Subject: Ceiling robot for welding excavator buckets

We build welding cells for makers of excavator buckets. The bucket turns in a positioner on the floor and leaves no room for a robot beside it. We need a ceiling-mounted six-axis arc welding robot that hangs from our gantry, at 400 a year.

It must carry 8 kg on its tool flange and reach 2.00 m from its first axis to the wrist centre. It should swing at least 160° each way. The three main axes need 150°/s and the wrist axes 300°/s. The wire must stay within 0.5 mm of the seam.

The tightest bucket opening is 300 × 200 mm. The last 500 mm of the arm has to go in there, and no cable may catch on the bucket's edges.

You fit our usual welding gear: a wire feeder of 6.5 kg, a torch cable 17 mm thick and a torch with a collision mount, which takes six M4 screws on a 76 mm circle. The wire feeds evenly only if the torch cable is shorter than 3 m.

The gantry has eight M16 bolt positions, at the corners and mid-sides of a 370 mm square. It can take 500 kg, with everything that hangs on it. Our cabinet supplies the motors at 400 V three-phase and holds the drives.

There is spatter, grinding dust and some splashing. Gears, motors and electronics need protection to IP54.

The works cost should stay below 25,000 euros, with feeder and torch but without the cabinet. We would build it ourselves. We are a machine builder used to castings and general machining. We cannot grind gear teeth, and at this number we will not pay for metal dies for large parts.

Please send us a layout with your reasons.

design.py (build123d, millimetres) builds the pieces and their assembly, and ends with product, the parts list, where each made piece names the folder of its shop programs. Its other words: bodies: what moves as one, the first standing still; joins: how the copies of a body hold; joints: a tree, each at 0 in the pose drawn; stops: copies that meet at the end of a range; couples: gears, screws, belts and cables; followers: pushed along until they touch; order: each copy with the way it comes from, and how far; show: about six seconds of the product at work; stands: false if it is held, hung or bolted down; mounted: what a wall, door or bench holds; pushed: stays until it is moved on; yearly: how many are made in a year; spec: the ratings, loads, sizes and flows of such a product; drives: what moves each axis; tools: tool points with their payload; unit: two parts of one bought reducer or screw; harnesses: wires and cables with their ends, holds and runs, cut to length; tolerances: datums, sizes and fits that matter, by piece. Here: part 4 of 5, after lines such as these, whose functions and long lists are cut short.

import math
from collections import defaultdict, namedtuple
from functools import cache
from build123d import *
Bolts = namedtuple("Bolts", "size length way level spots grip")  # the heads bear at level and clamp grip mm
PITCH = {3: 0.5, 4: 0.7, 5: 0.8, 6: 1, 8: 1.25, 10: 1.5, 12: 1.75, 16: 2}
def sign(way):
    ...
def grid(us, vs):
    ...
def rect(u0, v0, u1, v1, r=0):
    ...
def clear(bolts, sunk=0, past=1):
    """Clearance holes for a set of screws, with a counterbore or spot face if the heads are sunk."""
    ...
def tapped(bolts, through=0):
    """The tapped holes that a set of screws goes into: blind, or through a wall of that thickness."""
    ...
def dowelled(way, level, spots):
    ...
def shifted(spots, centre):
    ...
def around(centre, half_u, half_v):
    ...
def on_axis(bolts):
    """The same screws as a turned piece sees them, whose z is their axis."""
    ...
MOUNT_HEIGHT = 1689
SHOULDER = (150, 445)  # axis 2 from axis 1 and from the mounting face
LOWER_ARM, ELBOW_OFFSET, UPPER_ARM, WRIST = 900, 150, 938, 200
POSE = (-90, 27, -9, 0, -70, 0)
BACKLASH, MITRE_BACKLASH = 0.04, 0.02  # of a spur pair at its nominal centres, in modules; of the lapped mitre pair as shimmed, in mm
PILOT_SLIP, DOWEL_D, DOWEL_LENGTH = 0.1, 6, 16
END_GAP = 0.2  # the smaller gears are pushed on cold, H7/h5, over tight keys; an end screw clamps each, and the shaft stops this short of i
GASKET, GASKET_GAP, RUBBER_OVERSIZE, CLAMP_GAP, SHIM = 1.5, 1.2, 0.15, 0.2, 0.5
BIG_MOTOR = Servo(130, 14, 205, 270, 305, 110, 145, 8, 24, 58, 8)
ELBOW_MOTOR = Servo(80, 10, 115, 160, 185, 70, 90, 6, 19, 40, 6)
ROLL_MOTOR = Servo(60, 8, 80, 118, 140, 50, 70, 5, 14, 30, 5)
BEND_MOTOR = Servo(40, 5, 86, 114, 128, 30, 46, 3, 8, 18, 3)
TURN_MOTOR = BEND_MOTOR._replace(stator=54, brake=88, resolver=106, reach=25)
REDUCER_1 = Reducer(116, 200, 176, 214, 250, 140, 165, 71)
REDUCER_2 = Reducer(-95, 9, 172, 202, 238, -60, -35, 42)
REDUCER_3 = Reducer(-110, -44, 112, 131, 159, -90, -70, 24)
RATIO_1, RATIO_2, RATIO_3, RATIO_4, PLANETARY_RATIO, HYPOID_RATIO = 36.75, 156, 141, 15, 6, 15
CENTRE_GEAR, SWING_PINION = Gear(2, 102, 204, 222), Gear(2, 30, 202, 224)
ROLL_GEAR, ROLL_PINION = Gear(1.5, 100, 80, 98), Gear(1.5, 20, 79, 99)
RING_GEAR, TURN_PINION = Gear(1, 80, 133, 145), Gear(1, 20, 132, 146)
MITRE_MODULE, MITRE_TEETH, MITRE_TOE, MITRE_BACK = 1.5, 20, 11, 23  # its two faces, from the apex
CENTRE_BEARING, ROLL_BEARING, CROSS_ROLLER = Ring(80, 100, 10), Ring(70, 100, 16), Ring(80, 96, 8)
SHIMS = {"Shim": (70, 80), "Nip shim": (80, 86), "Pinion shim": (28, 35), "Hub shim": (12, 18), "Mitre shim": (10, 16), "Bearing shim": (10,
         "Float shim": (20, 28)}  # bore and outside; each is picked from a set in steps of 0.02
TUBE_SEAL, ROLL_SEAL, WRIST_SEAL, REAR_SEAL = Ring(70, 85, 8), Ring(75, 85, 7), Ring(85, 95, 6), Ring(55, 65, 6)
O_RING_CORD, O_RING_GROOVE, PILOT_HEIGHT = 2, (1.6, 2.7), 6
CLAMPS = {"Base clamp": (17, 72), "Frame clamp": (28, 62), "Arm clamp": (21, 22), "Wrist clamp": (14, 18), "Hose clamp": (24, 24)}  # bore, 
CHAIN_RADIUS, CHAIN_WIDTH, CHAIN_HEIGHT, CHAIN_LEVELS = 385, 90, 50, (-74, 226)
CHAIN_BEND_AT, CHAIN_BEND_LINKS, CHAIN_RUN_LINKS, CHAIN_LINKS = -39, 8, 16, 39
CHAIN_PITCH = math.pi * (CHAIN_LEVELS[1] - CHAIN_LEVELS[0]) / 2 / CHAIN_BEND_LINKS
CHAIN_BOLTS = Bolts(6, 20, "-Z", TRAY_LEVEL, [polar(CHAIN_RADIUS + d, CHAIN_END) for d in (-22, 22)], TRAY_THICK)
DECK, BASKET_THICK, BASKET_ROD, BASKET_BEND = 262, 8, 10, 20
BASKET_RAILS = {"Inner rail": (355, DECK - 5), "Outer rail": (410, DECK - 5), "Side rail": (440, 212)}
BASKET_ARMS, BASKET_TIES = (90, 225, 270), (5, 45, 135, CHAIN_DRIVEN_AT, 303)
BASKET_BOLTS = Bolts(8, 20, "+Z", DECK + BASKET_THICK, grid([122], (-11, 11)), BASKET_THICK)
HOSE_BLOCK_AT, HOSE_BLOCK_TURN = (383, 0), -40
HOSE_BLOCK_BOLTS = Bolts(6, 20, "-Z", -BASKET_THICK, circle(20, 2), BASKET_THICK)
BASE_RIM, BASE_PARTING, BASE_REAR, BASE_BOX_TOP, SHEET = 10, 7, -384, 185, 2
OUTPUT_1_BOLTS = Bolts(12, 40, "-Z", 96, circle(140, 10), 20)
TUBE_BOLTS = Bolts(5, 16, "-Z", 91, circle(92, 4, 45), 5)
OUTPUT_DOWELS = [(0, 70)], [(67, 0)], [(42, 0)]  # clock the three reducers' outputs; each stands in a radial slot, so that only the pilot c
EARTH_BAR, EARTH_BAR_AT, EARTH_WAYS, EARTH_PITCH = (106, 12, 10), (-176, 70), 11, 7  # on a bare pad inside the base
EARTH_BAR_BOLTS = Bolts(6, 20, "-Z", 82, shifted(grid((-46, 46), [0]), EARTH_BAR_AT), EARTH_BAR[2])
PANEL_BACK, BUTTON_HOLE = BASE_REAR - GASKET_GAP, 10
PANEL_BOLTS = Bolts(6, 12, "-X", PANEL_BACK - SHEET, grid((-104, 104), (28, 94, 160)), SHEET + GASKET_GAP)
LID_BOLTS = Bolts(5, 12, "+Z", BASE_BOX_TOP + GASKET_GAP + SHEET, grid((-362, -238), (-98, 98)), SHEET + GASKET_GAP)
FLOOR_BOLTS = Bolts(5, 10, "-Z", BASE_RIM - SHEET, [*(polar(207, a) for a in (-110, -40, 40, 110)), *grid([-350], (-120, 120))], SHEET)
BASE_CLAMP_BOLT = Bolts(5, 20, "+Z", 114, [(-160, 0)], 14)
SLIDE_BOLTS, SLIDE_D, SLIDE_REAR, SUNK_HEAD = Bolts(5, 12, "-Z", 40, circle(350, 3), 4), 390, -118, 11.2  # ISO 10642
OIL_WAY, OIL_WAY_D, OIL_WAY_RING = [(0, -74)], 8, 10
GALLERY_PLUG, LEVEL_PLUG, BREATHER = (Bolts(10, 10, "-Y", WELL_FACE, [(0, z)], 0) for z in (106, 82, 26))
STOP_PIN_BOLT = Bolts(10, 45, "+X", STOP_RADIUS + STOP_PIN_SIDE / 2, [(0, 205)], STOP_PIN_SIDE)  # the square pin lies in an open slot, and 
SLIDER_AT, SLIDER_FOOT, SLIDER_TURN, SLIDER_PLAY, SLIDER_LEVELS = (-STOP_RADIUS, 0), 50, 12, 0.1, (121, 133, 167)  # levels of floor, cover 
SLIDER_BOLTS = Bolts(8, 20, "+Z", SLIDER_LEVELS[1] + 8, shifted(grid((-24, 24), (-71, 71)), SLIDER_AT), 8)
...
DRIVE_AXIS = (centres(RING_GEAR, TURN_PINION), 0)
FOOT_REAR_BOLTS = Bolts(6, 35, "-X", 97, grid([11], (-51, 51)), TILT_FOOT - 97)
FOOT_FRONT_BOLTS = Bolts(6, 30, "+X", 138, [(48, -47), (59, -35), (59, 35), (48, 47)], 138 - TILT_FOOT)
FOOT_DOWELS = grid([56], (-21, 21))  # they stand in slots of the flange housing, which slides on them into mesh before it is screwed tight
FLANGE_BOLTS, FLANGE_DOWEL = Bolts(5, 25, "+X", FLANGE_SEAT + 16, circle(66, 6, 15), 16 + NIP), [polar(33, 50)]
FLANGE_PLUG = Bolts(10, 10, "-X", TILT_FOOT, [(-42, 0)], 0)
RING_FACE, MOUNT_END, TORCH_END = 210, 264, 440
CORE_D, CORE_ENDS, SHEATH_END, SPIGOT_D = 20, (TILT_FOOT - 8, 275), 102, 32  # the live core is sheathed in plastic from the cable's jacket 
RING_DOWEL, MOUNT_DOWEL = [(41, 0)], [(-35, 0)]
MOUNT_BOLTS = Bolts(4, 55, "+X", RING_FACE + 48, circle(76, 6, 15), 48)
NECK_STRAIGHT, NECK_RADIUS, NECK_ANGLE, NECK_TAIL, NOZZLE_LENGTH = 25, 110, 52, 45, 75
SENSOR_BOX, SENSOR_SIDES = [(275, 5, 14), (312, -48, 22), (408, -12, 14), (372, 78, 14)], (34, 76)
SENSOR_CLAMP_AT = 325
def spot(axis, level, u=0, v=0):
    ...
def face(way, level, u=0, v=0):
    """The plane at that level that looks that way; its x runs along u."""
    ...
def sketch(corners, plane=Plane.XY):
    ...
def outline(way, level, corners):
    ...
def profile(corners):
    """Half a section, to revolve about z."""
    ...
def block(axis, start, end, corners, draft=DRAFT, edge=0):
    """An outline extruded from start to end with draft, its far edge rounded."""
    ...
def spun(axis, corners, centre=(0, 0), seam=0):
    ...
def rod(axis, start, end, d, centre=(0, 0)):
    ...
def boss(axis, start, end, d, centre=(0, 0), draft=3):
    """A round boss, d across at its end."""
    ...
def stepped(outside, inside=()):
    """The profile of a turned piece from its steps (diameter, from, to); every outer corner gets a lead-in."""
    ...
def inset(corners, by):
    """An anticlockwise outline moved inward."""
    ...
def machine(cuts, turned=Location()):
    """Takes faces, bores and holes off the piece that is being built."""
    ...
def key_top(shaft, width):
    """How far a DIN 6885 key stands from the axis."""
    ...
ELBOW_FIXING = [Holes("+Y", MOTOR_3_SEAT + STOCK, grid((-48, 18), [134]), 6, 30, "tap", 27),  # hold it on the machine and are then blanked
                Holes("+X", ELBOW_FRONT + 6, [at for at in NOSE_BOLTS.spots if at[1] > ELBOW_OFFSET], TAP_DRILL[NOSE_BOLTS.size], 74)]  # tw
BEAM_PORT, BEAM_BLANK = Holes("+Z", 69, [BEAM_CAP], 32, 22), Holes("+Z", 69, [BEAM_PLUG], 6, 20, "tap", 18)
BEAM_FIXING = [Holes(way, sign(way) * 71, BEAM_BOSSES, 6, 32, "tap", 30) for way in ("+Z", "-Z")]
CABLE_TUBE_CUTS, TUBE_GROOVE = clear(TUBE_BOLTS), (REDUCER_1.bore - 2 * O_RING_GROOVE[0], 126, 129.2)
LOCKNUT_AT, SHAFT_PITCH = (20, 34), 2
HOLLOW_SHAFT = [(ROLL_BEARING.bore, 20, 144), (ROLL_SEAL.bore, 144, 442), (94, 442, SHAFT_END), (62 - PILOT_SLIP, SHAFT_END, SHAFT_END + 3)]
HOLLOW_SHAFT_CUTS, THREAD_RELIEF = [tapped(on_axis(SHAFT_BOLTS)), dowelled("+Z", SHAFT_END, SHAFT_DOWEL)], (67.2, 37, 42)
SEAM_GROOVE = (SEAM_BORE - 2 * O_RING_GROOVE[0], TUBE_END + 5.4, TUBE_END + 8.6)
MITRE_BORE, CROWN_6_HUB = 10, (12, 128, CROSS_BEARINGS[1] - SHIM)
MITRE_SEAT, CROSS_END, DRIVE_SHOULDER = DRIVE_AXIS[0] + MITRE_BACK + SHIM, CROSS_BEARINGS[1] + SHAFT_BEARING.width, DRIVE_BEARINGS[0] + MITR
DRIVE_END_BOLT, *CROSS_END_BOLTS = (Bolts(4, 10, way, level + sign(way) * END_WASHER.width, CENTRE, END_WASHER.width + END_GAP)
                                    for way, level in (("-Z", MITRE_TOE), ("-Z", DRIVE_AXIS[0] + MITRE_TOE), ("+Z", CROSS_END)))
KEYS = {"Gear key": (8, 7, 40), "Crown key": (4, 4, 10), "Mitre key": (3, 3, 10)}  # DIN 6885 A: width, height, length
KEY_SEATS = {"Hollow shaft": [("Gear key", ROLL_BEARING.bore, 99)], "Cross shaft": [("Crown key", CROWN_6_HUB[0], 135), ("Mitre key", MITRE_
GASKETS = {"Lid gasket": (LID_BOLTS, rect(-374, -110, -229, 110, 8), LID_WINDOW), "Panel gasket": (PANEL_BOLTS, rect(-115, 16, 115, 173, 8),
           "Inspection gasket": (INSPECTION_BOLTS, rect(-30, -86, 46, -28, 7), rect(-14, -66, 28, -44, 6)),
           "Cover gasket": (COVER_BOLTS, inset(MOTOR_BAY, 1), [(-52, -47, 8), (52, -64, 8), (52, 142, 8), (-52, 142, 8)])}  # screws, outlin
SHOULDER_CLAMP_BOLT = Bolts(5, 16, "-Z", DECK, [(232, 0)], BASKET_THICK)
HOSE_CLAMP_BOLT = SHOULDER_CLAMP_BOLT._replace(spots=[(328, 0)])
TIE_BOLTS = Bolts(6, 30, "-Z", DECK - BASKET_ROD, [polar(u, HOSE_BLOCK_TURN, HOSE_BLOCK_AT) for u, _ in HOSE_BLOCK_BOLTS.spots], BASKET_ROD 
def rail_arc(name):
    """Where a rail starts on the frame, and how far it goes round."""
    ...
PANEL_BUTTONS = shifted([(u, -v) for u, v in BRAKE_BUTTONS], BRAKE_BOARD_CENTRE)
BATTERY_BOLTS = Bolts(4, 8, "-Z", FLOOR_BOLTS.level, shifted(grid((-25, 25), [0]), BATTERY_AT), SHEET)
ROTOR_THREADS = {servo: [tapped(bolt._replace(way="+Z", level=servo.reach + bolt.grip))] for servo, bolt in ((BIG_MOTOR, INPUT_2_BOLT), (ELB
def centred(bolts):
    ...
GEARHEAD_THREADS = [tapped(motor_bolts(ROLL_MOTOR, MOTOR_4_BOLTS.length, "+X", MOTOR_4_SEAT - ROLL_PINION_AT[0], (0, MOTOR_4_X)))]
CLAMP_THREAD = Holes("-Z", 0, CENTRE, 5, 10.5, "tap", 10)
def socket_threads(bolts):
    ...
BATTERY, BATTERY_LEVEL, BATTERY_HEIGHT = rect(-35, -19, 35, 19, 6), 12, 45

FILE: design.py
def make_battery_clip():
    with BuildPart() as part:
        extrude(sketch(inset(BATTERY, -2)), BATTERY_LEVEL + 20)
        extrude(outline("+Z", BATTERY_LEVEL, BATTERY), 20, mode=Mode.SUBTRACT)
        extrude(outline("+Z", BATTERY_LEVEL, rect(-40, -8, 40, 8)), 20, mode=Mode.SUBTRACT)
        top = BATTERY_LEVEL + BATTERY_HEIGHT + 0.1
        for side in (-1, 1):
            extrude(outline("+X", -8, [(side * u, v) for u, v in ((19, 30), (20.6, 30), (20.6, top + 4), (19.4, top + 4), (18.2, top + 1), (18.2, top), (19, top))]), 16)
        machine([socket_threads(BATTERY_BOLTS)])
    return part.part


HOSE_PORTS = grid((-28, 2, 28), [24])  # current, gas and wire; the supply hose comes in straight behind the wire's port


def make_hose_block():
    with BuildPart() as part:
        extrude(sketch(rect(-45, -15, 45, 15, 3)), 42)
        add([rod("Y", -25, 0, 32, HOSE_PORTS[2]), *(rod("Y", 0, 25, d, at) for at, d in zip(HOSE_PORTS, (26, 14, 20)))])
        machine([socket_threads(HOSE_BLOCK_BOLTS)])
    return part.part


GUIDE_D, GUIDE_RADIUS, GUIDE_KNEE, GUIDE_RISE, GUIDE_TURN = 32, 120, (-4, 20), 65, 62
CHAIN_PORT = Pos(*GUIDE_KNEE) * Pos(-GUIDE_RADIUS, 0) * Rot(0, 0, GUIDE_TURN) * Pos(GUIDE_RADIUS, 0, CLAMPS["Hose clamp"][1])


def make_chain_end():
    """Leads the hose out of the chain's last links, between the rails and inward of the feeder's way, in bends so wide that they do not set the welding wire."""
    (x, y), level = GUIDE_KNEE, CLAMPS["Hose clamp"][1]
    with BuildPart() as part:
        for about, arc in ((Axis((x, y, level - GUIDE_RADIUS), (1, 0, 0)), GUIDE_RISE), (Axis((x - GUIDE_RADIUS, y, 0), (0, 0, 1)), GUIDE_TURN)):
            with BuildSketch(face("+Y", y, x, level)):
                Circle(GUIDE_D / 2)
            revolve(axis=about, revolution_arc=arc)
        split(bisect_by=Plane.XY.offset(-BASKET_THICK - BASKET_ROD))
        extrude(sketch(rect(-22, -15, 22, 15, 3)), 20)
        machine([socket_threads(TIE_BOLTS)])
    return part.part


FEEDER_INLET, FEEDER_MOUTH, FEEDER_SEAM, FEEDER_SOCKET, FEEDER_SCREWS = 350, -205, -290, (-132, -250, 578), [(148, 424), (118, 566), (70, 648)]

def make_wire_feeder():
    with BuildPart() as part:
        add(block("Y", *FEEDER_SIDES, FEEDER_OUTLINE, 0, edge=7))
        add(block("Y", FEEDER_SEAM, FEEDER_SEAM - 1.5, inset(FEEDER_OUTLINE, -2), 0), mode=Mode.SUBTRACT)  # seam of the cover
        add(block("Y", FEEDER_SEAM, FEEDER_SEAM - 1.5, inset(FEEDER_OUTLINE, 1.5), 0))
        add([boss("Y", FEEDER_SIDES[0], FEEDER_SIDES[0] + 3, 9, at) for at in FEEDER_SCREWS])  # heads of the case's screws
        add(spun("X", stepped([(16, FEEDER_SOCKET[0], -126), (24, -126, -110)]), FEEDER_SOCKET[1:]))
        add(block("Y", FEEDER_SIDES[0], FEEDER_SIDES[1] - 3, rect(-110, 396, 164, 404, 2), 0))  # lip of the inlet plate
        add([rod("Y", FEEDER_SIDES[0], FEEDER_BOLTS.level - FEEDER_BOLTS.grip, 18, at) for at in FEEDER_BOLTS.spots])
        for at, d in zip(FEEDER_INLETS, (30, 16, 24)):
            add(spun("Z", stepped([(d, FEEDER_INLET, 378), (d + 8, 378, 402)]), at))
        add(spun("X", [(0, FEEDER_MOUTH), (22, FEEDER_MOUTH), (24, -180), (34, -176, 3), (34, -140, 3), (26, -136), (26, -110), (0, -110)], FEEDER_OUTLET))
        machine([tapped(FEEDER_BOLTS)])
    return part.part


def chain_link(k):
    """Where link k lies, counted from the fixed end."""
    bend_r, middle = (CHAIN_LEVELS[1] - CHAIN_LEVELS[0]) / 2, sum(CHAIN_LEVELS) / 2
    turn = min(max(k - CHAIN_RUN_LINKS, 0), CHAIN_BEND_LINKS) * math.pi / CHAIN_BEND_LINKS
    along = CHAIN_PITCH * max(CHAIN_RUN_LINKS - k, k - CHAIN_RUN_LINKS - CHAIN_BEND_LINKS, 0) - bend_r * math.sin(turn)
    return Rot(0, 0, CHAIN_BEND_AT + math.degrees(along / CHAIN_RADIUS)) * Pos(CHAIN_RADIUS, 0, middle - bend_r * math.cos(turn)) * Rot(-math.degrees(turn), 0, 0)


def chain_link_body():
    with BuildPart() as part:
        extrude(outline("+X", -CHAIN_WIDTH / 2, rect(-23, -CHAIN_HEIGHT / 2, 23, CHAIN_HEIGHT / 2, 7)), CHAIN_WIDTH)
        add([rod("X", side * (CHAIN_WIDTH / 2 - 2), side * CHAIN_WIDTH, 16) for side in (-1, 1)], mode=Mode.SUBTRACT)
    return part.part


def chain_hinge(play=0):
    """The two cheeks and pivot pins by which the chain's last link hangs in the end link."""
    with BuildPart() as part:
        for side in (-1, 1):
            add(block("X", side * (26 - play), side * (39 + play), rect(4 - play, -14 - play, 50, 14 + play, 6), 0))
            add(rod("X", side * 30, side * CHAIN_WIDTH / 2, 9 + 2 * play, (14, 0)))
    return part.part


def make_energy_chain():
    with BuildPart() as link:
        add(chain_link_body())
        add(rod("Z", -CHAIN_HEIGHT / 2, 0.5 - CHAIN_HEIGHT / 2, 20), mode=Mode.SUBTRACT)  # the face of a pot magnet, by which the upper run clings to the steel tray
    with BuildPart() as part:
        with Locations(*(chain_link(k) for k in range(CHAIN_LINKS))):
            add(link.part)
        with Locations(*(chain_link(k + 0.5) for k in range(CHAIN_LINKS - 1))):
            Box(CHAIN_WIDTH - 8, 30, CHAIN_HEIGHT - 14)
        add(chain_link(CHAIN_LINKS) * chain_hinge())
        machine([tapped(CHAIN_BOLTS)])
    return part.part


def make_end_link():  # the chain's moving end; its foot stands between the rails and is screwed to a tie, which so takes the chain round
    place = Pos(CHAIN_RADIUS, 0, CHAIN_LEVELS[1]) * Rot(180, 0, 0)
    with BuildPart() as part:
        add(place * chain_link_body())
        add(block("Z", CHAIN_LEVELS[1], DECK, rect(*around(HOSE_BLOCK_AT, 18, 15), 3), 0))
        add(place * chain_hinge(0.2), mode=Mode.SUBTRACT)
        machine(clear(TIE_BOLTS, CHAIN_HEIGHT + 2))
    return part.part


def make_torch_swivel():
    with BuildPart() as part:
        revolve(profile(stepped([(CORE_D, *CORE_ENDS)])), Axis.Z)
    return part.part


def make_swivel_sheath():
    with BuildPart() as part:
        revolve(profile(stepped([(34, SHEATH_END, 226), (44, 226, 234)], [(26, SHEATH_END, CORE_ENDS[0]), (CORE_D, CORE_ENDS[0], 234)])), Axis.Z)
        with BuildSketch(Plane.XY.offset(SHEATH_END)), Locations((-20, 0), (20, 0)):
            Rectangle(10, 40)
        extrude(amount=TILT_FOOT + 4 - SHEATH_END, mode=Mode.SUBTRACT)
    return part.part


def make_torch_insulator():
    with BuildPart() as part:
        revolve(profile(stepped([(88, RING_FACE, 234.05)], [(34.06, RING_FACE, 225.95), (45, 225.95, 234.05)])), Axis.Z)
        machine([*clear(on_axis(MOUNT_BOLTS)), dowelled("-Z", RING_FACE, MOUNT_DOWEL)._replace(d=DOWEL_D + PILOT_SLIP)])
    return part.part


def make_collision_mount():
    with BuildPart() as part:
        revolve(profile([(SPIGOT_D / 2, 234.05), (47, 234.05, 1), (47, MOUNT_END, 3), (SPIGOT_D / 2, MOUNT_END)]), Axis.Z)
        machine(clear(on_axis(MOUNT_BOLTS), 8))
    return part.part


def make_torch_body():
    with BuildPart() as part:
        revolve(profile([(0, MOUNT_END), (33, MOUNT_END), (33, 285), (27, 305), (27, 385), (21, TORCH_END - 12), (17, TORCH_END - 12), (17, TORCH_END), (0, TORCH_END)]), Axis.Z)
        add(rod("Z", 234.05, MOUNT_END, SPIGOT_D))
        add([rod("Z", TORCH_END - 20, TORCH_END, 16), rod("Z", RING_FACE, CORE_ENDS[1] + 0.05, CORE_D + 0.06)], mode=Mode.SUBTRACT)
    return part.part


NECK_END = Pos(0, NECK_RADIUS, TORCH_END + NECK_STRAIGHT) * Rot(-NECK_ANGLE, 0, 0) * Pos(0, -NECK_RADIUS, NECK_TAIL)


def make_torch_neck():
    with BuildPart() as part:
        with BuildLine(Plane.YZ):
            straight = Line((0, TORCH_END), (0, TORCH_END + NECK_STRAIGHT))
            bend = JernArc(straight @ 1, straight % 1, NECK_RADIUS, -NECK_ANGLE)
            Line(bend @ 1, bend @ 1 + (bend % 1) * NECK_TAIL)
        with BuildSketch(Plane.XY.offset(TORCH_END)):
            Circle(10)
        sweep()
        add(rod("Z", TORCH_END - 16, TORCH_END, 16))
    return part.part


def make_gas_nozzle():
    with BuildPart() as part:
        revolve(profile([(0, 0), (13, 0), (13, NOZZLE_LENGTH - 25), (9, NOZZLE_LENGTH), (7.5, NOZZLE_LENGTH), (10, 30), (4, 30), (3, NOZZLE_LENGTH - 2), (0.6, NOZZLE_LENGTH - 2), (0.6, NOZZLE_LENGTH + 12), (0, NOZZLE_LENGTH + 12)]), Axis.Z)
    return part.part


def make_seam_sensor():  # the slit and the pinch screw of its clamp ring are not drawn
    with BuildPart() as part:
        add(block("Y", *SENSOR_SIDES, SENSOR_BOX, 0, edge=6))
        add(rod("X", SENSOR_CLAMP_AT, SENSOR_CLAMP_AT + 30, 64))
        extrude(outline("+Y", 20, rect(SENSOR_CLAMP_AT + 2, -14, SENSOR_CLAMP_AT + 28, 14)), 16)
        add(rod("X", SENSOR_CLAMP_AT, SENSOR_CLAMP_AT + 30, 54), mode=Mode.SUBTRACT)
    return part.part


FRAME = Pos(0, 0, MOUNT_HEIGHT) * Rot(180, 0, 0)
BASE = FRAME * Rot(0, 0, -POSE[0])
LOWER = FRAME * Pos(SHOULDER[0], 0, SHOULDER[1]) * Rot(0, POSE[1], 0)
ELBOW = LOWER * Pos(0, 0, LOWER_ARM) * Rot(0, POSE[2], 0)
UPPER = ELBOW * Pos(0, 0, ELBOW_OFFSET) * Rot(POSE[3], 0, 0)
DRUM_AT = UPPER * Pos(UPPER_ARM, 0, 0)
TILT = DRUM_AT * Rot(0, POSE[4], 0)
TOOL = TILT * Rot(POSE[5], 0, 0)


def point(link, *at):
    return [round(value, 3) for value in (link * Pos(*at)).position]


def heading(link, way):
    return [round(value, 6) for value in (link * Pos(spot(way, sign(way)))).position - link.position]


def on(way, level=0, centre=(0, 0), turn=0):
    return face(way, level, *centre).location * Rot(0, 0, turn)


def meshed(wheel, pinion, angle):
    """How far a pinion at that angle is turned, so that its teeth lie in the gaps of the wheel."""
    return angle + 180 + 180 / pinion.teeth + angle * wheel.teeth / pinion.teeth


def threads(cuts, turned=Location()):
    return [{"male": False, "d": cut.d, "pitch": PITCH[cut.d], "from": point(turned * on(cut.way, cut.level, at), 0, 0, 0), "to": point(turned * on(cut.way, cut.level, at), 0, 0, -cut.thread)}
            for cut in cuts for at in cut.spots]


# ---------------------------------------------------------------- Parts list
ORANGE, BLACK, ZINC = "#e63c18 paint", "black paint", "zinc steel"
IRON, CAST_ALLOY, MILD, GEAR_STEEL, SHAFT_STEEL = "ductile iron", "aluminium A356", "mild steel S235", "case-hardening steel 16MnCr5", "alloy steel 42CrMo4"  # the castings are GJS-500 and A356-T6, the shafts quenched and tempered
STRUCTURAL = "structural steel S355"
MADE = [(IRON, ORANGE, ["Base", "Frame", "Lower arm"]),
        (CAST_ALLOY, ORANGE, ["Elbow housing", "Roll housing", "Motor box", "Elbow cover", "Upper arm", "Wrist housing", "Tilt housing", "Flange housing", "Motor cap", "Hatch"]),
        (GEAR_STEEL, "steel", ["Swing pinion"]),
        # No machine grinds tooth flanks, so the spur pairs of axes 4 and 6 are not quenched: they are finish-hobbed last, at 32 HRC, on their ground seats
        (SHAFT_STEEL, "steel", ["Roll pinion", "Roll gear", "Hollow shaft", "Seal sleeve", "Tilt hub", "Cross shaft", "Drive shaft", "Ring gear", "Tool flange", "Guide sleeve", "Eccentric bush"]),
        (MILD, "steel", ["Cable tube"]), (STRUCTURAL, "steel", ["Bearing keeper", "Stop ring"]), (STRUCTURAL, ZINC, ["Stop slider", "Slider cover"]), (MILD, BLACK, ["Chain tray", "Tray post", "Button guard"]),
        (MILD, ORANGE, ["Adapter plate", "Adapter column", "Gantry flange", "Feeder plate", "Stop block"]),
        (MILD, ZINC, ["Clamp angle", "Stop pin"]), (STRUCTURAL, BLACK, ["Basket arm", "Basket tie", *BASKET_RAILS]), (STRUCTURAL, ORANGE, ["Chin plate"]),
        ("rubber NBR", "black rubber", [*GASKETS, "Chin gland", "Tube gland"]), ("acetal (POM)", "white plastic", ["Slide plate", "Tube liner"]),
        ("steel DC01", ORANGE, ["Base lid", "Shoulder cover", "Elbow hub cover", "Inspection plate", "Clamp cover"]), ("steel DC01", "steel", ["Crown shim"]),
        ("steel DC01", ZINC, ["Floor plate", "Arresting plate"]), ("steel DC01", BLACK, ["Connector plate"]),
        ("aluminium 6061-T6", "aluminium", ["Retainer", "Adapter ring", "Seam ring", "Pinion sleeve"]), ("FR4", "green plastic", ["Measuring board", "Brake board"])]
PIECES = {name: {"folder": name.lower().replace(" ", "_"), "material": material, "finish": finish} for material, finish, names in MADE for name in names}
SHAFT_THREAD = {"d": ROLL_BEARING.bore, "pitch": SHAFT_PITCH, "from": [0, 0, HOLLOW_SHAFT[0][0][1]], "to": [0, 0, THREAD_RELIEF[1]]}
PIECES["Hollow shaft"]["threads"] = [{"male": True, **SHAFT_THREAD}]


def buy(name, sold_as, grams=None, finish="steel", material="steel", **more):
    PIECES[name] = {"bought": sold_as, **({"grams": grams, "finish": finish, "material": material} if grams else {}), **more}


MOTORS = {"Main": (BIG_MOTOR, "2.5 kW 400 V 10 N m 5.5 A, to 5000 rpm, brake 16 N m, oil seal on the shaft", 15500), "Elbow": (ELBOW_MOTOR, "1 kW 400 V 3.6 N m 3 A, to 5000 rpm, brake 4.5 N m, oil seal on the shaft", 4400),
          "Roll": (ROLL_MOTOR, "400 W 400 V 1.27 N m 1.4 A, to 6000 rpm, brake 1.3 N m", 1900), "Bend": (BEND_MOTOR, "200 W 400 V 0.64 N m 0.9 A, to 6000 rpm, brake 0.64 N m", 900),
          "Turn": (TURN_MOTOR, "100 W 400 V 0.32 N m 0.6 A, to 6000 rpm, brake 0.32 N m", 700)}
for size, (servo, rating, mass) in MOTORS.items():
    for name, share in (("stator", 0.56), ("rotor", 0.22), ("brake", 0.19), ("resolver", 0.03)):
        buy(f"{size} {name}", f"AC servo motor {rating}, {servo.side} mm flange, with resolver and 24 V spring brake", round(mass * share), "steel" if name == "rotor" else ORANGE if size == "Main" else BLACK)
    if servo in ROTOR_THREADS:
        PIECES[f"{size} rotor"]["threads"] = threads(ROTOR_THREADS[servo])
PIECES["Main brake"]["threads"] = threads([tapped(CAP_BOLTS)], on("-Z", -BIG_MOTOR.brake))
for joint, sold_as, bolts, masses in (("Swing", "hollow cycloidal reducer RV-120C, 36.75:1, 1176 N m, with main bearings, seal and centre gear", OUTPUT_1_BOLTS, (8500, 11000, 4000)),
                                      ("Shoulder", "cycloidal reducer RV-160N, 156:1, 1600 N m, with main bearings, seal and input gear", OUTPUT_2_BOLTS, (8600, 13500, 700)),
                                      ("Elbow", "cycloidal reducer RV-42N, 141:1, 412 N m, with main bearings, seal and input gear", OUTPUT_3_BOLTS, (2600, 3700, 450))):
    buy(f"{joint} reducer case", sold_as, masses[0], ORANGE)
    buy(f"{joint} reducer carrier", sold_as, masses[1], threads=threads([tapped(centred(bolts))]))
    buy(f"{joint} reducer input", sold_as, masses[2])
for name, mass in (("Gearhead case", 1100), ("Gearhead output", 230), ("Gearhead input", 90)):
    buy(name, "right-angle hypoid gearbox, size 60, 15:1, 25 N m, at most 2 arcmin", mass)
PIECES["Gearhead case"]["threads"] = threads(GEARHEAD_THREADS)
PIECES["Gearhead output"]["threads"] = threads([tapped(PINION_BOLT)])
for name, mass in (("Planetary case", 170), ("Planetary output", 50), ("Planetary input", 25)):
    buy(name, f"planetary gearbox, size 35, {PLANETARY_RATIO}:1, 4 N m, 10 N m peak, 3 arcmin", mass)
PINION_THREAD = {"d": PINION_NUT.bore, "pitch": 1}
for joint, across in (("Bend", 86), ("Turn", 82)):
    sold_as = f"high-ratio hypoid reducer set, {HYPOID_RATIO}:1, crown {across}, offset 27, hardened and lapped"
    buy(f"{joint} hypoid crown", sold_as, 420)
    buy(f"{joint} hypoid pinion", sold_as, 100, threads=[{"male": True, **PINION_THREAD, "from": [0, 0, PINION_BEARINGS[1]], "to": [0, 0, PINION_TAIL]}])
buy("Pinion nut", "slotted locknut KMK 2, M15x1, 25 x 9, with locking insert", 18, threads=[{"male": False, **PINION_THREAD, "from": [0, 0, 0], "to": [0, 0, -PINION_NUT.width]}])
buy("Mitre gear", f"mitre gear module {MITRE_MODULE}, {MITRE_TEETH} teeth, hardened and lapped in pairs to {MITRE_BACKLASH} backlash, bore {MITRE_BORE} H7 with keyway", 34)
for name, sold_as, mass in (("Centre bearing", "deep groove ball bearing 6816, 80 x 100 x 10", 75), ("Roll bearing", "angular contact ball bearing 71914 AC, 25 degrees, 70 x 100 x 16", 170),
                            ("Cross roller", "crossed roller bearing RA8008, 80 x 96 x 8", 55), ("Pinion bearing", "sealed angular contact ball bearing 7202 B, 40 degrees, 15 x 35 x 11, for pairs", 23),
                            ("Shaft bearing", "BEARING 6900", None), ("Mitre bearing", "BEARING 6001", None), ("Drive bearing", "BEARING 6902", None)):
    for ring in ("inner", "outer"):
        buy(f"{name} {ring}", sold_as, mass)
SEALS = {"Tube seal": TUBE_SEAL, "Roll seal": ROLL_SEAL, "Wrist seal": WRIST_SEAL, "Rear seal": REAR_SEAL}
for name, size in SEALS.items():
    buy(name, f"radial lip seal {size.bore} x {size.outside} x {size.width} NBR", 14, "black rubber", "rubber NBR")
CAPS = {"Drum cap": (62, 8), "Beam cap": (40, 7), "Tilt cap": (32, 7), "Bay cap": BAY_CAP}
for name, (d, width) in CAPS.items():
    buy(name, f"sealing cap VK {d} x {width} NBR", d // 3, ORANGE, "rubber NBR")
O_RINGS = {f"O-ring {d}": d for d in (REDUCER_1.bore, REDUCER_1.body_d, REDUCER_2.body_d, REDUCER_3.body_d, BIG_MOTOR.pilot, ELBOW_MOTOR.pilot)}
for name, d in O_RINGS.items():
    buy(name, f"ORING {d - 2 * O_RING_GROOVE[0]:g}x{O_RING_CORD}")
for name, (width, height, length) in KEYS.items():
    buy(name, f"parallel key DIN 6885 A {width} x {height} x {length}", round(width * height * length * 0.0075, 1))
for name, (bore, height) in CLAMPS.items():
    buy(name, f"hinged cable clamp {bore} mm, rubber lined, with an M5 steel nut in its foot", height, "black plastic", "PA6", threads=threads([CLAMP_THREAD]))
buy("Blanking screw", "ISO4026 M6x8")
buy("Bush screw", f"ISO4026 M{BUSH_SCREW.size}x{BUSH_SCREW.length}")
buy("Sunk screw", f"ISO10642 M{SLIDE_BOLTS.size}x{SLIDE_BOLTS.length}")
buy("Gallery O-ring", f"ORING {OIL_WAY_RING}x{O_RING_CORD}")
buy("Earth screw", f"ISO4762 M{ARM_EARTH_BOLT.size}x{ARM_EARTH_BOLT.length}")
buy("Panel earth screw", f"ISO4762 M{PANEL_EARTH_BOLT.size}x{PANEL_EARTH_BOLT.length}")
buy("Stop screw", f"ISO4762 M{DOG_BOLT.size}x{DOG_BOLT.length}")
buy("Earth bar", f"earth terminal bar, {EARTH_WAYS} ways to 4 mm2", 85, "brass", "brass")
buy("Washer", f"ISO7089 M{SHAFT_BOLTS.size}")
buy("End washer", "large washer ISO 7093, 4.3 x 12 x 1", 0.8)
buy("Pinion washer", "extra large washer ISO 7094, 5.5 x 18 x 2", 3.6)
buy("Seam seal", f"rotary quad ring {SEAM_GROOVE[0]:g} x {O_RING_CORD} NBR", 2, "black rubber", "rubber NBR")
for name, (bore, outside) in SHIMS.items():
    buy(name, f"shim ring {bore} x {outside} x {SHIM}", round((outside ** 2 - bore ** 2) * SHIM * 0.006, 1))
buy("Button boot", "sealing boot for a 10 mm hole", 1, "black rubber", "silicone")
buy("Dowel", f"ISO2338 {DOWEL_D}x{DOWEL_LENGTH}")
buy("Standoff", f"STANDOFF M3x{STANDOFF + SHEET}")  # a blind self-clinching one; its knurled head is not drawn
buy("Locknut", "slotted locknut KMK 14, M70x2, with locking insert", 270, threads=[{"male": False, **SHAFT_THREAD, "from": [0, 0, LOCKNUT_AT[0]], "to": [0, 0, LOCKNUT_AT[1]]}])
buy("Oil plug", "flanged oil plug M10 with bonded seal", 12, ZINC, threads=[{"male": True, "d": 10, "pitch": PITCH[10], "from": [0, 0, 0], "to": [0, 0, -10]}])
buy("Breather", "breather plug M10 with sintered filter", 14, "brass", "brass", threads=PIECES["Oil plug"]["threads"])
buy("Grommet", "cable grommet 64 x 54", 15, "black rubber", "rubber")
buy("Conduit bush", "split conduit clamp bush NW 25, for a 54 mm bore", 40, "black plastic", "PA6")
buy("Buffer", f"stop buffer {BUFFER_D} x {BUFFER_HEIGHT}, steel with a polyurethane jacket", 90, "black rubber")
buy("Damper", "rubber pad 54 x 56 on a steel plate", 60, "grey rubber", "rubber")  # takes knocks; it ends no travel
buy("Power socket", "heavy-duty socket Han 16 B with 32 EE crimp contacts, 500 V 16 A", 280, "grey paint", "aluminium", threads=threads([socket_threads(POWER_SOCKET_BOLTS)]))
buy("Signal socket", "M23 flange socket, 12 pins", 45, "chrome", "brass", threads=threads([socket_threads(SIGNAL_SOCKET_BOLTS)]))
buy("Battery", "primary lithium battery pack 3.6 V 7.2 Ah with fuse and blocking diode", 150, "blue plastic", "ABS")
buy("Battery clip", "snap-in clip 70 x 38 with threaded feet", 45, "black plastic", "PA6", threads=threads([socket_threads(BATTERY_BOLTS)]))
buy("Hose block", "bulkhead coupling block for wire, gas and weld current", 300, "black plastic", "PA6", threads=threads([socket_threads(HOSE_BLOCK_BOLTS)]))
buy("Chain end", f"hose guide of radius {GUIDE_RADIUS} for a chain's moving end", 260, "black plastic", "PA6", threads=threads([socket_threads(TIE_BOLTS)]))
buy("Wire feeder", "four-roll robot wire feeder", 6500, "#c8161e plastic", "ABS", threads=threads([tapped(FEEDER_BOLTS)]))
buy("Energy chain", "self-supporting circular energy chain 90 x 50 with its end links, its welding hoses and a 30 N pot magnet in each link", 7800, "black plastic", "PA6", threads=threads([tapped(CHAIN_BOLTS)]))
buy("End link", PIECES["Energy chain"]["bought"], 200, "black plastic", "PA6")
for name, mass, finish, material in (("Torch swivel", 430, "brass", "brass"), ("Swivel sheath", 110, "black plastic", "PA6-GF30"), ("Torch insulator", 170, "black plastic", "PA6-GF30"), ("Collision mount", 480, "aluminium", "aluminium"),
                                     ("Torch body", 700, "black plastic", "PA6-GF30")):
    buy(name, "robot MIG torch with collision mount and endless swivel", mass, finish, material)
NECK_THREAD = {"d": 16, "pitch": 1.5, "from": [0, 0, TORCH_END], "to": [0, 0, TORCH_END - 16]}
PIECES["Torch body"]["threads"] = [{"male": False, **NECK_THREAD}]
buy("Torch neck", "swan neck with gas nozzle and contact tip", 300, "chrome", "brass", threads=[{"male": True, **NECK_THREAD}])
buy("Gas nozzle", PIECES["Torch neck"]["bought"], 130, "copper", "copper")
buy("Seam sensor", "laser seam sensor with its clamp ring", 600, "aluminium", "aluminium")

# ---------------------------------------------------------------- Every copy, in the order in which it is fitted
# Screws are class 12.9 and go in with thread locker, which also seals the holes that go through; machined joints, retainers, hatch and floor plate get flange sealant
# Axes 1 to 3 run in oil, axis 4 and the wrist in grease; the fills are not drawn
PLACES, BODIES, JOINS = defaultdict(list), defaultdict(list), []
LINKS = {"base": BASE, "frame": FRAME, "lower arm": LOWER, "elbow": ELBOW, "upper arm": UPPER, "tilt": TILT, "flange": TOOL}
HOME = Location()


def put(piece, body, *places, link=None, **joins):
    """Adds copies of a piece to a body; press="Base-1" joins each to that copy."""
    names = []
    for place in places or [HOME]:
        PLACES[piece].append((link or LINKS[body]) * place)
        names.append(f"{piece}-{len(PLACES[piece])}")
    BODIES[body] += names
    JOINS.extend([name, other, kind] for kind, other in joins.items() for name in names)
    return names


def step(names, link=None, way=None, travel=60):
    """travel: how far from its place the piece starts, or that and the further moves (x, y, z) of its way in, counted outward."""
    if isinstance(travel, tuple):
        moves = [spot(way, sign(way) * travel[0]), *travel[1:]]
        return {"put": names, "path": [point(Location((0, 0, 0), link.orientation), *move) for move in moves]}
    return {"put": names, **({"from": heading(link, way), "travel": travel} if way else {})}


def fit(piece, body, way, travel, *places, link=None, **joins):
    return step(put(piece, body, *places, link=link, **joins), link or LINKS[body], way, travel)


def group(name, steps, link, way, travel):
    return [{"group": name, "steps": steps}, step(["@" + name], link, way, travel)]


def screws(bolts, body, link=None, piece=None, travel=None):
    if not piece:
        buy(piece := f"Screw M{bolts.size}x{bolts.length}", f"ISO4762 M{bolts.size}x{bolts.length}")
    return fit(piece, body, bolts.way, travel or bolts.length + 2, *(on(bolts.way, bolts.level, at) for at in bolts.spots), link=link)


def dowels(way, level, spots, body, holder):
    return fit("Dowel", body, way, 20, *(on(way, level - sign(way) * DOWEL_LENGTH / 2, at) for at in spots), press=holder)


def clamp_cover(name, body, at, turn):
    """The clamp is shut round the bundle outside the window, and goes in with its cover. It stands aslant, so that the bundle rolls round the shaft in one loop."""
    link = LINKS[body] * Pos(*at)
    return [*group(name, [step(put("Clamp cover", body, link=link)), *clamps("Wrist clamp", WRIST_CLAMP_BOLT, body, "+Z", 20, link, turn)], link, "-Z", 35), screws(CLAMP_COVER_BOLTS, body, link)]


def bearing(name, link, place, way, travel, inner, outer, **joins):
    """inner and outer: the body of each ring. The outer ring is pressed in, clamped by a retainer or slid against a shoulder; the shaft is pushed into the inner one, up to a shoulder."""
    return step(put(f"{name} inner", inner, place, link=link) + put(f"{name} outer", outer, place, link=link, **joins), link, way, travel)


def motor(size, body, rotor, link, place, key_turn=0):
    fixed = [copy for part in ("stator", "brake", "resolver") for copy in put(f"{size} {part}", body, place, link=link)]
    steps = [step(fixed + put(f"{size} rotor", rotor, place * Rot(0, 0, key_turn), link=link))]
    if (ring := f"O-ring {MOTORS[size][0].pilot}") in O_RINGS:
        steps.append(fit(ring, body, "+Z", 70, Pos(0, 0, PILOT_HEIGHT / 2), link=link * place))
    return steps


def screws_and_cap(bolts, place):
    """A main motor's screws go down the flutes of its body before its cap covers them."""
    rear = FRAME * place * on("-Z", -BIG_MOTOR.brake)
    return [screws(bolts, "frame", travel=BIG_MOTOR.resolver), fit("Motor cap", "frame", "+Z", 60, link=rear), screws(CAP_BOLTS, "frame", rear)]


def centre_gear_unit():
    """The gear comes as a separate part of the reducer. It stands on the press's table while a sleeve pushes the bearing's inner ring onto its journal."""
    steps = [step(put("Swing reducer input", "centre gear", link=FRAME)), bearing("Centre bearing", FRAME, Pos(0, 0, CENTRE_BEARING_AT), "+Z", 20, "centre gear", "frame")]
    return group("centre gear", steps, FRAME, "+Z", 60)


def reducer(joint, size, link, axis, centre, bodies, bolts, angle, dowel, centre_gear=()):
    place, turned = on("+" + axis, 0, centre), Rot(0, 0, angle)
    parts = [copy for part, body, turn in zip(("case", "carrier"), bodies, (HOME, turned)) for copy in put(f"{joint} reducer {part}", body, place * turn, link=link)]
    ring = fit(f"O-ring {size.body_d}", bodies[0], "+Z", 90, Pos(0, 0, size.flange_to + 6), link=link * place)
    pin = dowels("-" + axis, size.face, dowel, bodies[1], f"{joint} reducer carrier-1")
    return [*group(f"{joint} reducer", [step(parts), pin, *centre_gear, ring], link, "-" + axis, 170), screws(bolts, bodies[0])]


def clamps(name, bolts, body, way, travel, link=None, turn=0, screw_travel=None):
    feet = [on(bolts.way, bolts.level - sign(bolts.way) * bolts.grip, at, turn) * Rot(180, 0, 0) for at in bolts.spots]
    return [fit(name, body, way, travel, *feet, link=link), screws(bolts, body, link, travel=screw_travel)]


def buffers(bolts, body):
    return [fit("Buffer", body, "-Y", 90, *(on("-Y", bolts.level + bolts.grip, at) for at in bolts.spots)), screws(bolts, body)]


def blanks(holes, body, sunk, travel):
    return fit("Blanking screw", body, holes.way, travel, *(on(holes.way, holes.level - sign(holes.way) * sunk, at) for at in holes.spots))


def board_steps(piece, holes, sheet, holder, place):
    """sheet: the outer face of the plate, with z pointing into the base."""
    top = SHEET + STANDOFF + BOARD_THICK
    return [fit("Standoff", "base", "-Z", 20, *(Pos(*at) for at in holes), link=sheet, press=holder), fit(piece, "base", "+Z", 30, place, link=sheet),
            screws(Bolts(3, 8, "+Z", top, holes, BOARD_THICK), "base", sheet)]


LID, PANEL = BASE * on("-Z", LID_BOLTS.level, BOARD_CENTRE), BASE * on("+X", PANEL_BOLTS.level, BRAKE_BOARD_CENTRE)
SEAT_1, SEAT_2 = on("-Z", MOTOR_1_SEAT, MOTOR_1, 180), on("-Y", MOTOR_2_SEAT, SHOULDER, 180)
SWING_TURN = meshed(CENTRE_GEAR, SWING_PINION, MOTOR_1_ANGLE)
ROLL_TURN = meshed(ROLL_GEAR, ROLL_PINION, math.degrees(math.atan2(ROLL_PINION_AT[1] - ELBOW_OFFSET, ROLL_PINION_AT[0])))
DRIVE = TILT * on("+X", 0, DRIVE_AXIS, meshed(RING_GEAR, TURN_PINION, 0) - 180)
SHAFT, CROSS, SPINDLE, SLANT = UPPER * on("+X"), TILT * on("+Y"), TOOL * on("+X"), UPPER * Rot(0, 0, BEAM_SLANT)

PINION_4 = ELBOW * on("+X", 0, ROLL_PINION_AT, ROLL_TURN)
HOSE_TIE, LOOP_ARM = FRAME * Rot(0, 0, BASKET_TIES[-1]), FRAME * Rot(0, 0, BASKET_ARMS[-1])
CHAIN_TIE = FRAME * Rot(0, 0, BASKET_TIES[-2])
HOSE_BLOCK = HOSE_TIE * on("+Z", DECK + BASKET_THICK, HOSE_BLOCK_AT, HOSE_BLOCK_TURN)


def key(shaft, index, body, link, travel=6):
    name, d, at = KEY_SEATS[shaft][index]
    return fit(name, body, "+X", travel, Pos(key_top(d, KEYS[name][0]), 0, at), link=link)


def end_screw(bolt, washer, body, link, travel=30):
    return [fit(washer, body, bolt.way, travel, on(bolt.way, bolt.level - sign(bolt.way) * (bolt.grip - END_GAP)), link=link), screws(bolt, body, link, travel=travel)]


def retainer(body, place, number):
    return [step(put("Retainer", body, link=place)), fit("Wrist seal", body, "-Z", 20, link=place, press=f"Retainer-{number}")]


def hypoid_pinion(joint, at, body):
    link, pinion = DRUM_AT * on("+X", 0, at), f"{joint} hypoid pinion"
    unit = [step(put(pinion, body, link=link)), *(bearing("Pinion bearing", link, Pos(0, 0, level), "-Z", 70, body, "upper arm") for level in PINION_BEARINGS),
            fit("Pinion nut", body, "-Z", 50, Pos(0, 0, PINION_BEARINGS[1]), link=link)]
    front, rear = (fit("Pinion shim", "upper arm", "-Z", 80, Pos(0, 0, level), link=link) for level in (PINION_SEAT - SHIM, PINION_STACK))
    return [front, *group(f"{joint} pinion", unit, link, "-Z", 120), rear]


def wrist_motor(joint, at, bolts, rotor):
    return [step(motor(joint, "upper arm", rotor, DRUM_AT, on("+X", WRIST_MOTOR_SEAT, at))[0]["put"], DRUM_AT, "-X", 40), screws(bolts, "upper arm", DRUM_AT)]


AXIS_1 = [
    step(put("Base", "base")), fit("Cable tube", "base", "-Z", 280), screws(TUBE_BOLTS, "base"), *clamps("Base clamp", BASE_CLAMP_BOLT, "base", "-Z", 110),
    fit(f"O-ring {REDUCER_1.bore}", "base", "+Z", 140, Pos(0, 0, sum(TUBE_GROOVE[1:]) / 2)), fit("Earth bar", "base", "-Z", 110), screws(EARTH_BAR_BOLTS, "base", travel=110),
    fit("Stop slider", "stop slider", "+Z", 60, Pos(*SLIDER_AT), link=BASE), fit("Slider cover", "base", "+Z", 60), screws(SLIDER_BOLTS, "base"),
    fit("Gallery O-ring", "base", "+Z", 20, on("+Z", REDUCER_1.face - O_RING_GROOVE[0] / 2, OIL_WAY[0])),
    *group("frame", [step(put("Frame", "frame")), fit("Tube seal", "frame", "-Z", 100, on("-Z", TUBE_SEAL_AT + TUBE_SEAL.width), press="Frame-1"),
                     *reducer("Swing", REDUCER_1, FRAME, "Z", (0, 0), ("frame", "base"), CASE_1_BOLTS, -POSE[0], OUTPUT_DOWELS[0], centre_gear_unit())], FRAME, "+Z", 170),
    screws(OUTPUT_1_BOLTS, "base"), *(screws(plug, "frame", piece="Oil plug") for plug in (DECK_PLUG, SWING_PLUG)), fit("Stop pin", "frame", "+X", 60), screws(STOP_PIN_BOLT, "frame"),
    *(screws(plug, "base", piece="Oil plug") for plug in (GALLERY_PLUG, LEVEL_PLUG)), screws(BREATHER, "base", piece="Breather"),
    fit("Tube liner", "base", "-Z", 270), fit("Slide plate", "base", "-Z", 60), screws(SLIDE_BOLTS, "base", piece="Sunk screw"),
    *group("motor 1", [*motor("Main", "frame", "rotor 1", FRAME, SEAT_1, 180 - SWING_TURN),
                       fit("Swing pinion", "rotor 1", "-Z", 70, on("+Z", 0, MOTOR_1, SWING_TURN), link=FRAME, press="Main rotor-1")], FRAME, "+Z", 350),
    *screws_and_cap(MOTOR_1_BOLTS, SEAT_1),
    fit("Panel gasket", "base", "-X", 20), fit("Lid gasket", "base", "+Z", 20),
    *group("panel", [step(put("Connector plate", "base")), fit("Button boot", "base", "-X", 20, *(on("-X", PANEL_BACK, at) for at in PANEL_BUTTONS)),
                     *board_steps("Brake board", BRAKE_BOARD_HOLES, PANEL, "Connector plate-1", on("-Z", SHEET + STANDOFF + BOARD_THICK)),
                     fit("Button guard", "base", "-X", 20), screws(GUARD_BOLTS._replace(spots=GUARD_BOLTS.spots[1:]), "base"), screws(PANEL_EARTH_BOLT, "base", piece="Panel earth screw"),
                     fit("Power socket", "base", "-X", 30, on("-X", PANEL_BOLTS.level, POWER_SOCKET)), screws(POWER_SOCKET_BOLTS, "base"),
                     fit("Signal socket", "base", "-X", 30, on("-X", PANEL_BOLTS.level, SIGNAL_SOCKET)), screws(SIGNAL_SOCKET_BOLTS, "base")], BASE, "-X", 60),
    screws(PANEL_BOLTS, "base"),
    *group("lid", [step(put("Base lid", "base")), *board_steps("Measuring board", BOARD_HOLES, LID, "Base lid-1", Pos(0, 0, SHEET + STANDOFF))], BASE, "+Z", 60), screws(LID_BOLTS, "base")]
BRACKETS = put("Basket arm", "frame", *(Rot(0, 0, a) for a in BASKET_ARMS)) + put("Basket tie", "frame", *(Rot(0, 0, a) for a in BASKET_TIES))
CARRIER = [
    *group("basket", [step(put("Inner rail", "frame", Rot(0, 0, rail_arc("Inner rail")[0]))), step(BRACKETS, FRAME, "+Z", 80),
                      *(fit(name, "frame", "-Z", 80, Rot(0, 0, rail_arc(name)[0])) for name in ("Outer rail", "Side rail")),
                      *clamps("Hose clamp", HOSE_CLAMP_BOLT, "frame", "+Z", 20, LOOP_ARM, 90)], FRAME, "+Z", 450),
    *(screws(BASKET_BOLTS, "frame", FRAME * Rot(0, 0, a)) for a in BASKET_ARMS[:-1]), fit("Clamp angle", "frame", "+Z", (20, (150, 0, 0)), link=LOOP_ARM), screws(ANGLE_BOLTS, "frame", LOOP_ARM),
    *clamps("Frame clamp", FRAME_CLAMP_BOLT, "frame", "+Z", (30, (200, 0, 0)), LOOP_ARM, 90)]
AXIS_2 = [
    *reducer("Shoulder", REDUCER_2, FRAME, "Y", SHOULDER, ("frame", "lower arm"), CASE_2_BOLTS, POSE[1], OUTPUT_DOWELS[1]), screws(FRAME_PLUGS, "frame", piece="Oil plug"),
    *group("motor 2", [*motor("Main", "frame", "rotor 2", FRAME, SEAT_2, 180),
                       fit("Shoulder reducer input", "rotor 2", "-Y", 70, on("+Y", 0, SHOULDER), link=FRAME, press="Main rotor-2"),
                       screws(INPUT_2_BOLT, "rotor 2", FRAME * on("+Y", 0, SHOULDER), travel=90)], FRAME, "+Y", 170), *screws_and_cap(MOTOR_2_BOLTS, SEAT_2),
    *buffers(BUFFER_BOLTS, "frame"),
    fit("Lower arm", "lower arm", "-Y", 120), screws(OUTPUT_2_BOLTS, "lower arm"), *clamps("Arm clamp", ARM_CLAMP_BOLTS, "lower arm", "+Y", 120, turn=90),
    fit("Damper", "lower arm", "+X", 30, on("+X", DAMPER_BOLT.level - DAMPER_BOLT.grip, DAMPER_BOLT.spots[0])), screws(DAMPER_BOLT, "lower arm"),
    screws(ARM_EARTH_BOLT, "lower arm", piece="Earth screw", travel=120)]
ROLL_UNIT = [
    step(put("Roll housing", "elbow")), fit("Roll seal", "elbow", "-X", 70, on("-X", 152, ROLL_AXIS), press="Roll housing-1"),
    bearing("Roll bearing", UPPER, on("+X", ROLL_BEARINGS[1]), "-X", 60, "upper arm", "elbow", press="Roll housing-1"),
    fit("Bearing keeper", "elbow", "-X", 60, Pos(KEEPER_BOLTS[1].level - GEAR_FLOOR, 0)), screws(KEEPER_BOLTS[1], "elbow"), fit("Stop ring", "stop ring", "-X", 20, link=ELBOW),
    *group("seam ring", [step(put("Seam ring", "elbow", on("+X", 0, ROLL_AXIS))), fit("Seam seal", "elbow", "+X", 20, on("+X", sum(SEAM_GROOVE[1:]) / 2, ROLL_AXIS))], ELBOW, "+X", 30),
    fit("Hollow shaft", "upper arm", "+Z", 340, link=SHAFT), key("Hollow shaft", 0, "upper arm", SHAFT),
    *group("roll gear", [step(put("Roll gear", "upper arm", link=SHAFT)), screws(DOG_BOLT, "upper arm", piece="Stop screw")], SHAFT, "-Z", 130),
    fit("Shim", "upper arm", "-Z", 60, Pos(0, 0, ROLL_BEARINGS[0] + ROLL_BEARING.width), link=SHAFT)]  # the shim is picked for preload once the outer rings sit in their N7 seats; the locknut clamps the whole stack
GEARHEAD = [*put("Gearhead case", "elbow", on("+X", 0, ROLL_PINION_AT)), *put("Gearhead output", "pinion 4", on("+X", 0, ROLL_PINION_AT, ROLL_TURN), link=ELBOW),
            *put("Gearhead input", "rotor 4", MOTOR_4 := on("-Y", MOTOR_4_SEAT, (MOTOR_4_X, ROLL_PINION_AT[1]), 180), link=ELBOW)]
AXES_3_4 = [
    *group("elbow", [
        step(put("Elbow housing", "elbow")), *reducer("Elbow", REDUCER_3, ELBOW, "Y", (0, 0), ("elbow", "lower arm"), CASE_3_BOLTS, -POSE[2], shifted(OUTPUT_DOWELS[2], (0, LOWER_ARM))),
        *buffers(ELBOW_BUFFER_BOLT, "elbow"), blanks(ELBOW_FIXING[0], "elbow", 3, 80),
        fit("Eccentric bush", "elbow", "+X", 60, on("+X", GEARHEAD_FACE, BUSH_AT, BUSH_TURN)),
        step(GEARHEAD, ELBOW, "-X", (46, (0, 100, 0))), screws(GEARHEAD_BOLTS, "elbow", travel=150),  # finger tight until the mesh is set
        fit("Roll pinion", "pinion 4", "+Z", 40, link=PINION_4), *end_screw(PINION_BOLT, "Pinion washer", "pinion 4", PINION_4),
        fit("Roll seal", "elbow", "+X", 70, on("+X", 46, ROLL_AXIS), press="Elbow housing-1"),
        bearing("Roll bearing", UPPER, on("+X", ROLL_BEARINGS[0]), "+X", 60, "upper arm", "elbow", press="Elbow housing-1"), fit("Bearing keeper", "elbow", "+X", 60), screws(KEEPER_BOLTS[0], "elbow"),
        dowels("+X", ELBOW_FRONT, NOSE_DOWELS, "elbow", "Elbow housing-1"), *group("roll unit", ROLL_UNIT, ELBOW, "+X", 100), screws(NOSE_BOLTS, "elbow"),
        fit("Seal sleeve", "upper arm", "-Z", 140, link=SHAFT), fit("Locknut", "upper arm", "-Z", 120, link=SHAFT),
        screws(BUSH_SCREW, "elbow", piece="Bush screw", travel=30), fit("Bay cap", "elbow", "-X", 20, on("+X", BAY_REAR, BUSH_AT), press="Elbow housing-1"),  # after the mesh is set, with a dial on the hollow shaft
        *group("motor 3", [*motor("Elbow", "elbow", "rotor 3", ELBOW, on("-Y", MOTOR_3_SEAT, turn=90), -90),
                           fit("Elbow reducer input", "rotor 3", "-Y", 50, on("+Y"), link=ELBOW, press="Elbow rotor-1"),
                           screws(INPUT_3_BOLT, "rotor 3", ELBOW * on("+Y"), travel=140)], ELBOW, "+Y", 230), screws(MOTOR_3_BOLTS, "elbow"),
        step(motor("Roll", "elbow", "rotor 4", ELBOW, MOTOR_4)[0]["put"], ELBOW, "+Y", 160), screws(MOTOR_4_BOLTS, "elbow", travel=160),
        fit("Inspection gasket", "elbow", "+X", 40), fit("Inspection plate", "elbow", "+X", 40), screws(INSPECTION_BOLTS, "elbow"),
        *(screws(plug, "elbow", piece="Oil plug") for plug in (ELBOW_PLUG, *AXIS_3_PLUGS))], ELBOW, "+Y", 60),
    screws(OUTPUT_3_BOLTS, "lower arm"),
    dowels("+X", SHAFT_END, SHAFT_DOWEL, "upper arm", "Hollow shaft-1"),
    *group("upper arm", [step(put("Upper arm", "upper arm")), blanks(BEAM_BLANK, "upper arm", 0, 30), screws(BEAM_EARTH_BOLT, "upper arm", SLANT, "Earth screw", 70),
                         fit("Beam cap", "upper arm", "+Z", 20, on("-Z", 69, BEAM_CAP), press="Upper arm-1"), *(blanks(holes, "upper arm", 6, 30) for holes in BEAM_FIXING)], UPPER, "+X", 140),
    fit("Washer", "upper arm", "+X", 20, *(on("+X", BORE_FACE, at) for at in SHAFT_BOLTS.spots)), screws(SHAFT_BOLTS, "upper arm"),
    fit("Conduit bush", "upper arm", "+X", 40, on("+X", BORE_FACE), snap="Upper arm-1")]
BEND_RING, TURN_RING = DRUM_AT * on("+Y", WRIST_FACE), TILT * on("-X", FLANGE_FACE)
PLANETARY = [copy for part, body in (("case", "upper arm"), ("output", "pinion 5"), ("input", "rotor 5")) for copy in put(f"Planetary {part}", body, on("+X", 0, MOTOR_5), link=DRUM_AT)]
AXIS_5 = [
    *group("wrist", [
        step(put("Wrist housing", "upper arm", link=DRUM_AT)),
        bearing("Shaft bearing", CROSS, Pos(0, 0, CROSS_BEARINGS[1]), "-Z", 90, "cross shaft", "upper arm", press="Wrist housing-1"),
        *group("cross shaft", [step(put("Cross shaft", "cross shaft", link=CROSS)),
                               fit("Hub shim", "cross shaft", "+Z", 40, Pos(0, 0, CROWN_6_HUB[1] - SHIM), link=CROSS), key("Cross shaft", 0, "cross shaft", CROSS),
                               fit("Turn hypoid crown", "cross shaft", "+Z", 40, link=CROSS), fit("Bearing shim", "cross shaft", "+Z", 20, Pos(0, 0, CROWN_6_HUB[2]), link=CROSS)], CROSS, "-Z", 100),
        *end_screw(CROSS_END_BOLTS[1], "End washer", "cross shaft", CROSS),
        *group("tilt hub", [step(put("Tilt hub", "tilt", link=CROSS)), fit("Nip shim", "tilt", "+Z", 30, Pos(0, 0, ROLLERS_AT[0] - SHIM), link=CROSS),
                            bearing("Cross roller", CROSS, Pos(0, 0, ROLLERS_AT[0]), "+Z", 30, "tilt", "upper arm"), fit("Crown shim", "tilt", "+Y", 30),
                            fit("Bend hypoid crown", "tilt", "+Z", 30, link=CROSS), screws(CROWN_BOLTS, "tilt"), fit("Float shim", "tilt", "+Z", 40, Pos(0, 0, CROSS_BEARINGS[0] - SHIM), link=CROSS),
                            bearing("Mitre bearing", CROSS, Pos(0, 0, CROSS_BEARINGS[0]), "+Z", 30, "cross shaft", "tilt", press="Tilt hub-1"), dowels("-Y", HUB_FACE, TILT_DOWEL, "tilt", "Tilt hub-1")], CROSS, "-Z", 60),
        *group("bend retainer", retainer("upper arm", BEND_RING, 1), BEND_RING, "-Z", 30), screws(RETAINER_BOLTS, "upper arm", BEND_RING),
        fit("Mitre shim", "cross shaft", "-Z", 30, Pos(0, 0, MITRE_SEAT - SHIM), link=CROSS), key("Cross shaft", 1, "cross shaft", CROSS),
        fit("Mitre gear", "cross shaft", "-Z", 30, Pos(0, 0, DRIVE_AXIS[0]), link=CROSS), *end_screw(CROSS_END_BOLTS[0], "End washer", "cross shaft", CROSS),
        *hypoid_pinion("Bend", MOTOR_5, "pinion 5"), step(PLANETARY, DRUM_AT, "-X", 70), *wrist_motor("Bend", MOTOR_5, MOTOR_5_BOLTS, "rotor 5"),
        *hypoid_pinion("Turn", MOTOR_6, "rotor 6"), fit("Pinion sleeve", "upper arm", "-X", 60, on("+X", 0, MOTOR_6), link=DRUM_AT), *wrist_motor("Turn", MOTOR_6, MOTOR_6_BOLTS, "rotor 6"),
        fit("Blanking screw", "upper arm", "+Z", 30, on("+Z", WRIST_BLANK.level, WRIST_BLANK.spots[0]), link=DRUM_AT),
        fit("Drum cap", "upper arm", "+Y", 20, on("-Y", DRUM_END), link=DRUM_AT, press="Wrist housing-1"), fit("Stop block", "upper arm", "-Y", 20, link=DRUM_AT),
        screws(STOP_BOLTS, "upper arm", DRUM_AT), screws(WRIST_PLUG, "upper arm", DRUM_AT, "Oil plug"), dowels("-X", BEAM_END, WRIST_DOWELS, "upper arm", "Wrist housing-1")], UPPER, "+X", 150),
    *(screws(WRIST_BOLTS, "upper arm", UPPER * pair, travel=90) for pair in WRIST_BOLT_PAIRS.values()),
    *group("tilt", [
        step(put("Tilt housing", "tilt")),
        *(bearing(name, DRIVE, Pos(0, 0, at), way, 100, "drive shaft", "tilt", press="Tilt housing-1") for name, at, way in zip(("Mitre bearing", "Drive bearing"), DRIVE_BEARINGS, ("-Z", "+Z"))),
        *group("drive shaft", [step(put("Drive shaft", "drive shaft", link=DRIVE)), fit("Collar shim", "drive shaft", "-Z", 120, Pos(0, 0, TILT_FOOT), link=DRIVE)], DRIVE, "+Z", 130),
        step(put("Mitre shim", "drive shaft", Pos(0, 0, MITRE_BACK), link=DRIVE), DRIVE, "-Z", 100), key("Drive shaft", 0, "drive shaft", DRIVE, (4, (0, 0, -10), (30, 0, 0))),
        step(put("Mitre gear", "drive shaft", link=DRIVE), TILT, "-X", (16, (0, 60, 0))), *end_screw(DRIVE_END_BOLT, "End washer", "drive shaft", DRIVE, 90),
        fit("Tilt cap", "tilt", "-Z", 20, Pos(0, 0, TILT_REAR), link=DRIVE, press="Tilt housing-1"),
        dowels("+X", TILT_FOOT, FOOT_DOWELS, "tilt", "Tilt housing-1")], TILT, "-Y", 60),
    screws(TILT_BOLTS, "tilt")]
AXIS_6 = [
    *group("flange", [
        step(put("Flange housing", "tilt")), fit("Rear seal", "tilt", "-X", 20, on("+X", TILT_FOOT + 2), press="Flange housing-1"),
        *group("ring gear", [step(put("Ring gear", "flange", link=SPINDLE)),
                             fit("Nip shim", "flange", "+Z", 20, Pos(0, 0, ROLLERS_AT[1] - SHIM), link=SPINDLE), bearing("Cross roller", SPINDLE, Pos(0, 0, ROLLERS_AT[1]), "+Z", 20, "flange", "tilt"),
                             dowels("+X", FLANGE_SEAT, FLANGE_DOWEL, "flange", "Ring gear-1")], SPINDLE, "+Z", 80),
        *group("turn retainer", retainer("tilt", TURN_RING, 2), TURN_RING, "-Z", 20), screws(RETAINER_BOLTS, "tilt", TURN_RING),
        fit("Tool flange", "flange", "+Z", 30, link=SPINDLE), screws(FLANGE_BOLTS, "flange"), screws(FLANGE_PLUG, "tilt", piece="Oil plug")], TILT, "+X", 50),
    screws(FOOT_FRONT_BOLTS, "tilt"), screws(FOOT_REAR_BOLTS, "tilt")]

CLOSING = [
    *clamps("Arm clamp", SHOULDER_CLAMP_BOLT, "frame", "+Z", 20, LOOP_ARM, screw_travel=(32, (0, 450, 0))),
    *(item for name, bolts, z in (("Shoulder cover", SHOULDER_COVER_BOLTS, 0), ("Elbow hub cover", ELBOW_COVER_BOLTS, LOWER_ARM)) for item in
      (fit(name, "lower arm", "-Y", 8), screws(bolts, "lower arm"), fit("Grommet", "lower arm", "-Y", 20, on("-Y", ARM_RIM, (0, z))))),
    # The harness is drawn in here, with floor, chin, motor bay, clamp windows and hatch open
    fit("Tube gland", "frame", "+Z", (9, (0, 64, 0), (0, 0, 30), (0, 200, 0)), glue="Frame-1"), fit("Chin gland", "elbow", "+X", 50, glue="Roll housing-1"),
    *group("chin", [step(put("Chin plate", "elbow")), *clamps("Arm clamp", LOOP_CLAMP_BOLTS, "elbow", "-X", 20)], ELBOW, "+X", 30), screws(CHIN_BOLTS, "elbow"),
    *clamp_cover("nose cover", "elbow", NOSE_COVER, LOOP_SLANT), *clamp_cover("beam cover", "upper arm", BEAM_COVER, -LOOP_SLANT),
    fit("Motor box", "elbow", "+Y", 170), screws(BOX_BOLTS, "elbow"), fit("Cover gasket", "elbow", "+Y", 70), fit("Elbow cover", "elbow", "+Y", 70), screws(COVER_BOLTS, "elbow"),
    fit("Hatch", "upper arm", "+Y", 30, link=SLANT), screws(HATCH_BOLTS, "upper arm", SLANT),
    *group("floor", [step(put("Floor plate", "base")), fit("Battery clip", "base", "+Z", 20, on("+Z", BASE_RIM, BATTERY_AT)), screws(BATTERY_BOLTS, "base"),
                     fit("Battery", "base", "+Z", 30, on("+Z", BASE_RIM + BATTERY_LEVEL, BATTERY_AT), snap="Battery clip-1")], BASE, "-Z", 70), screws(FLOOR_BOLTS, "base")]
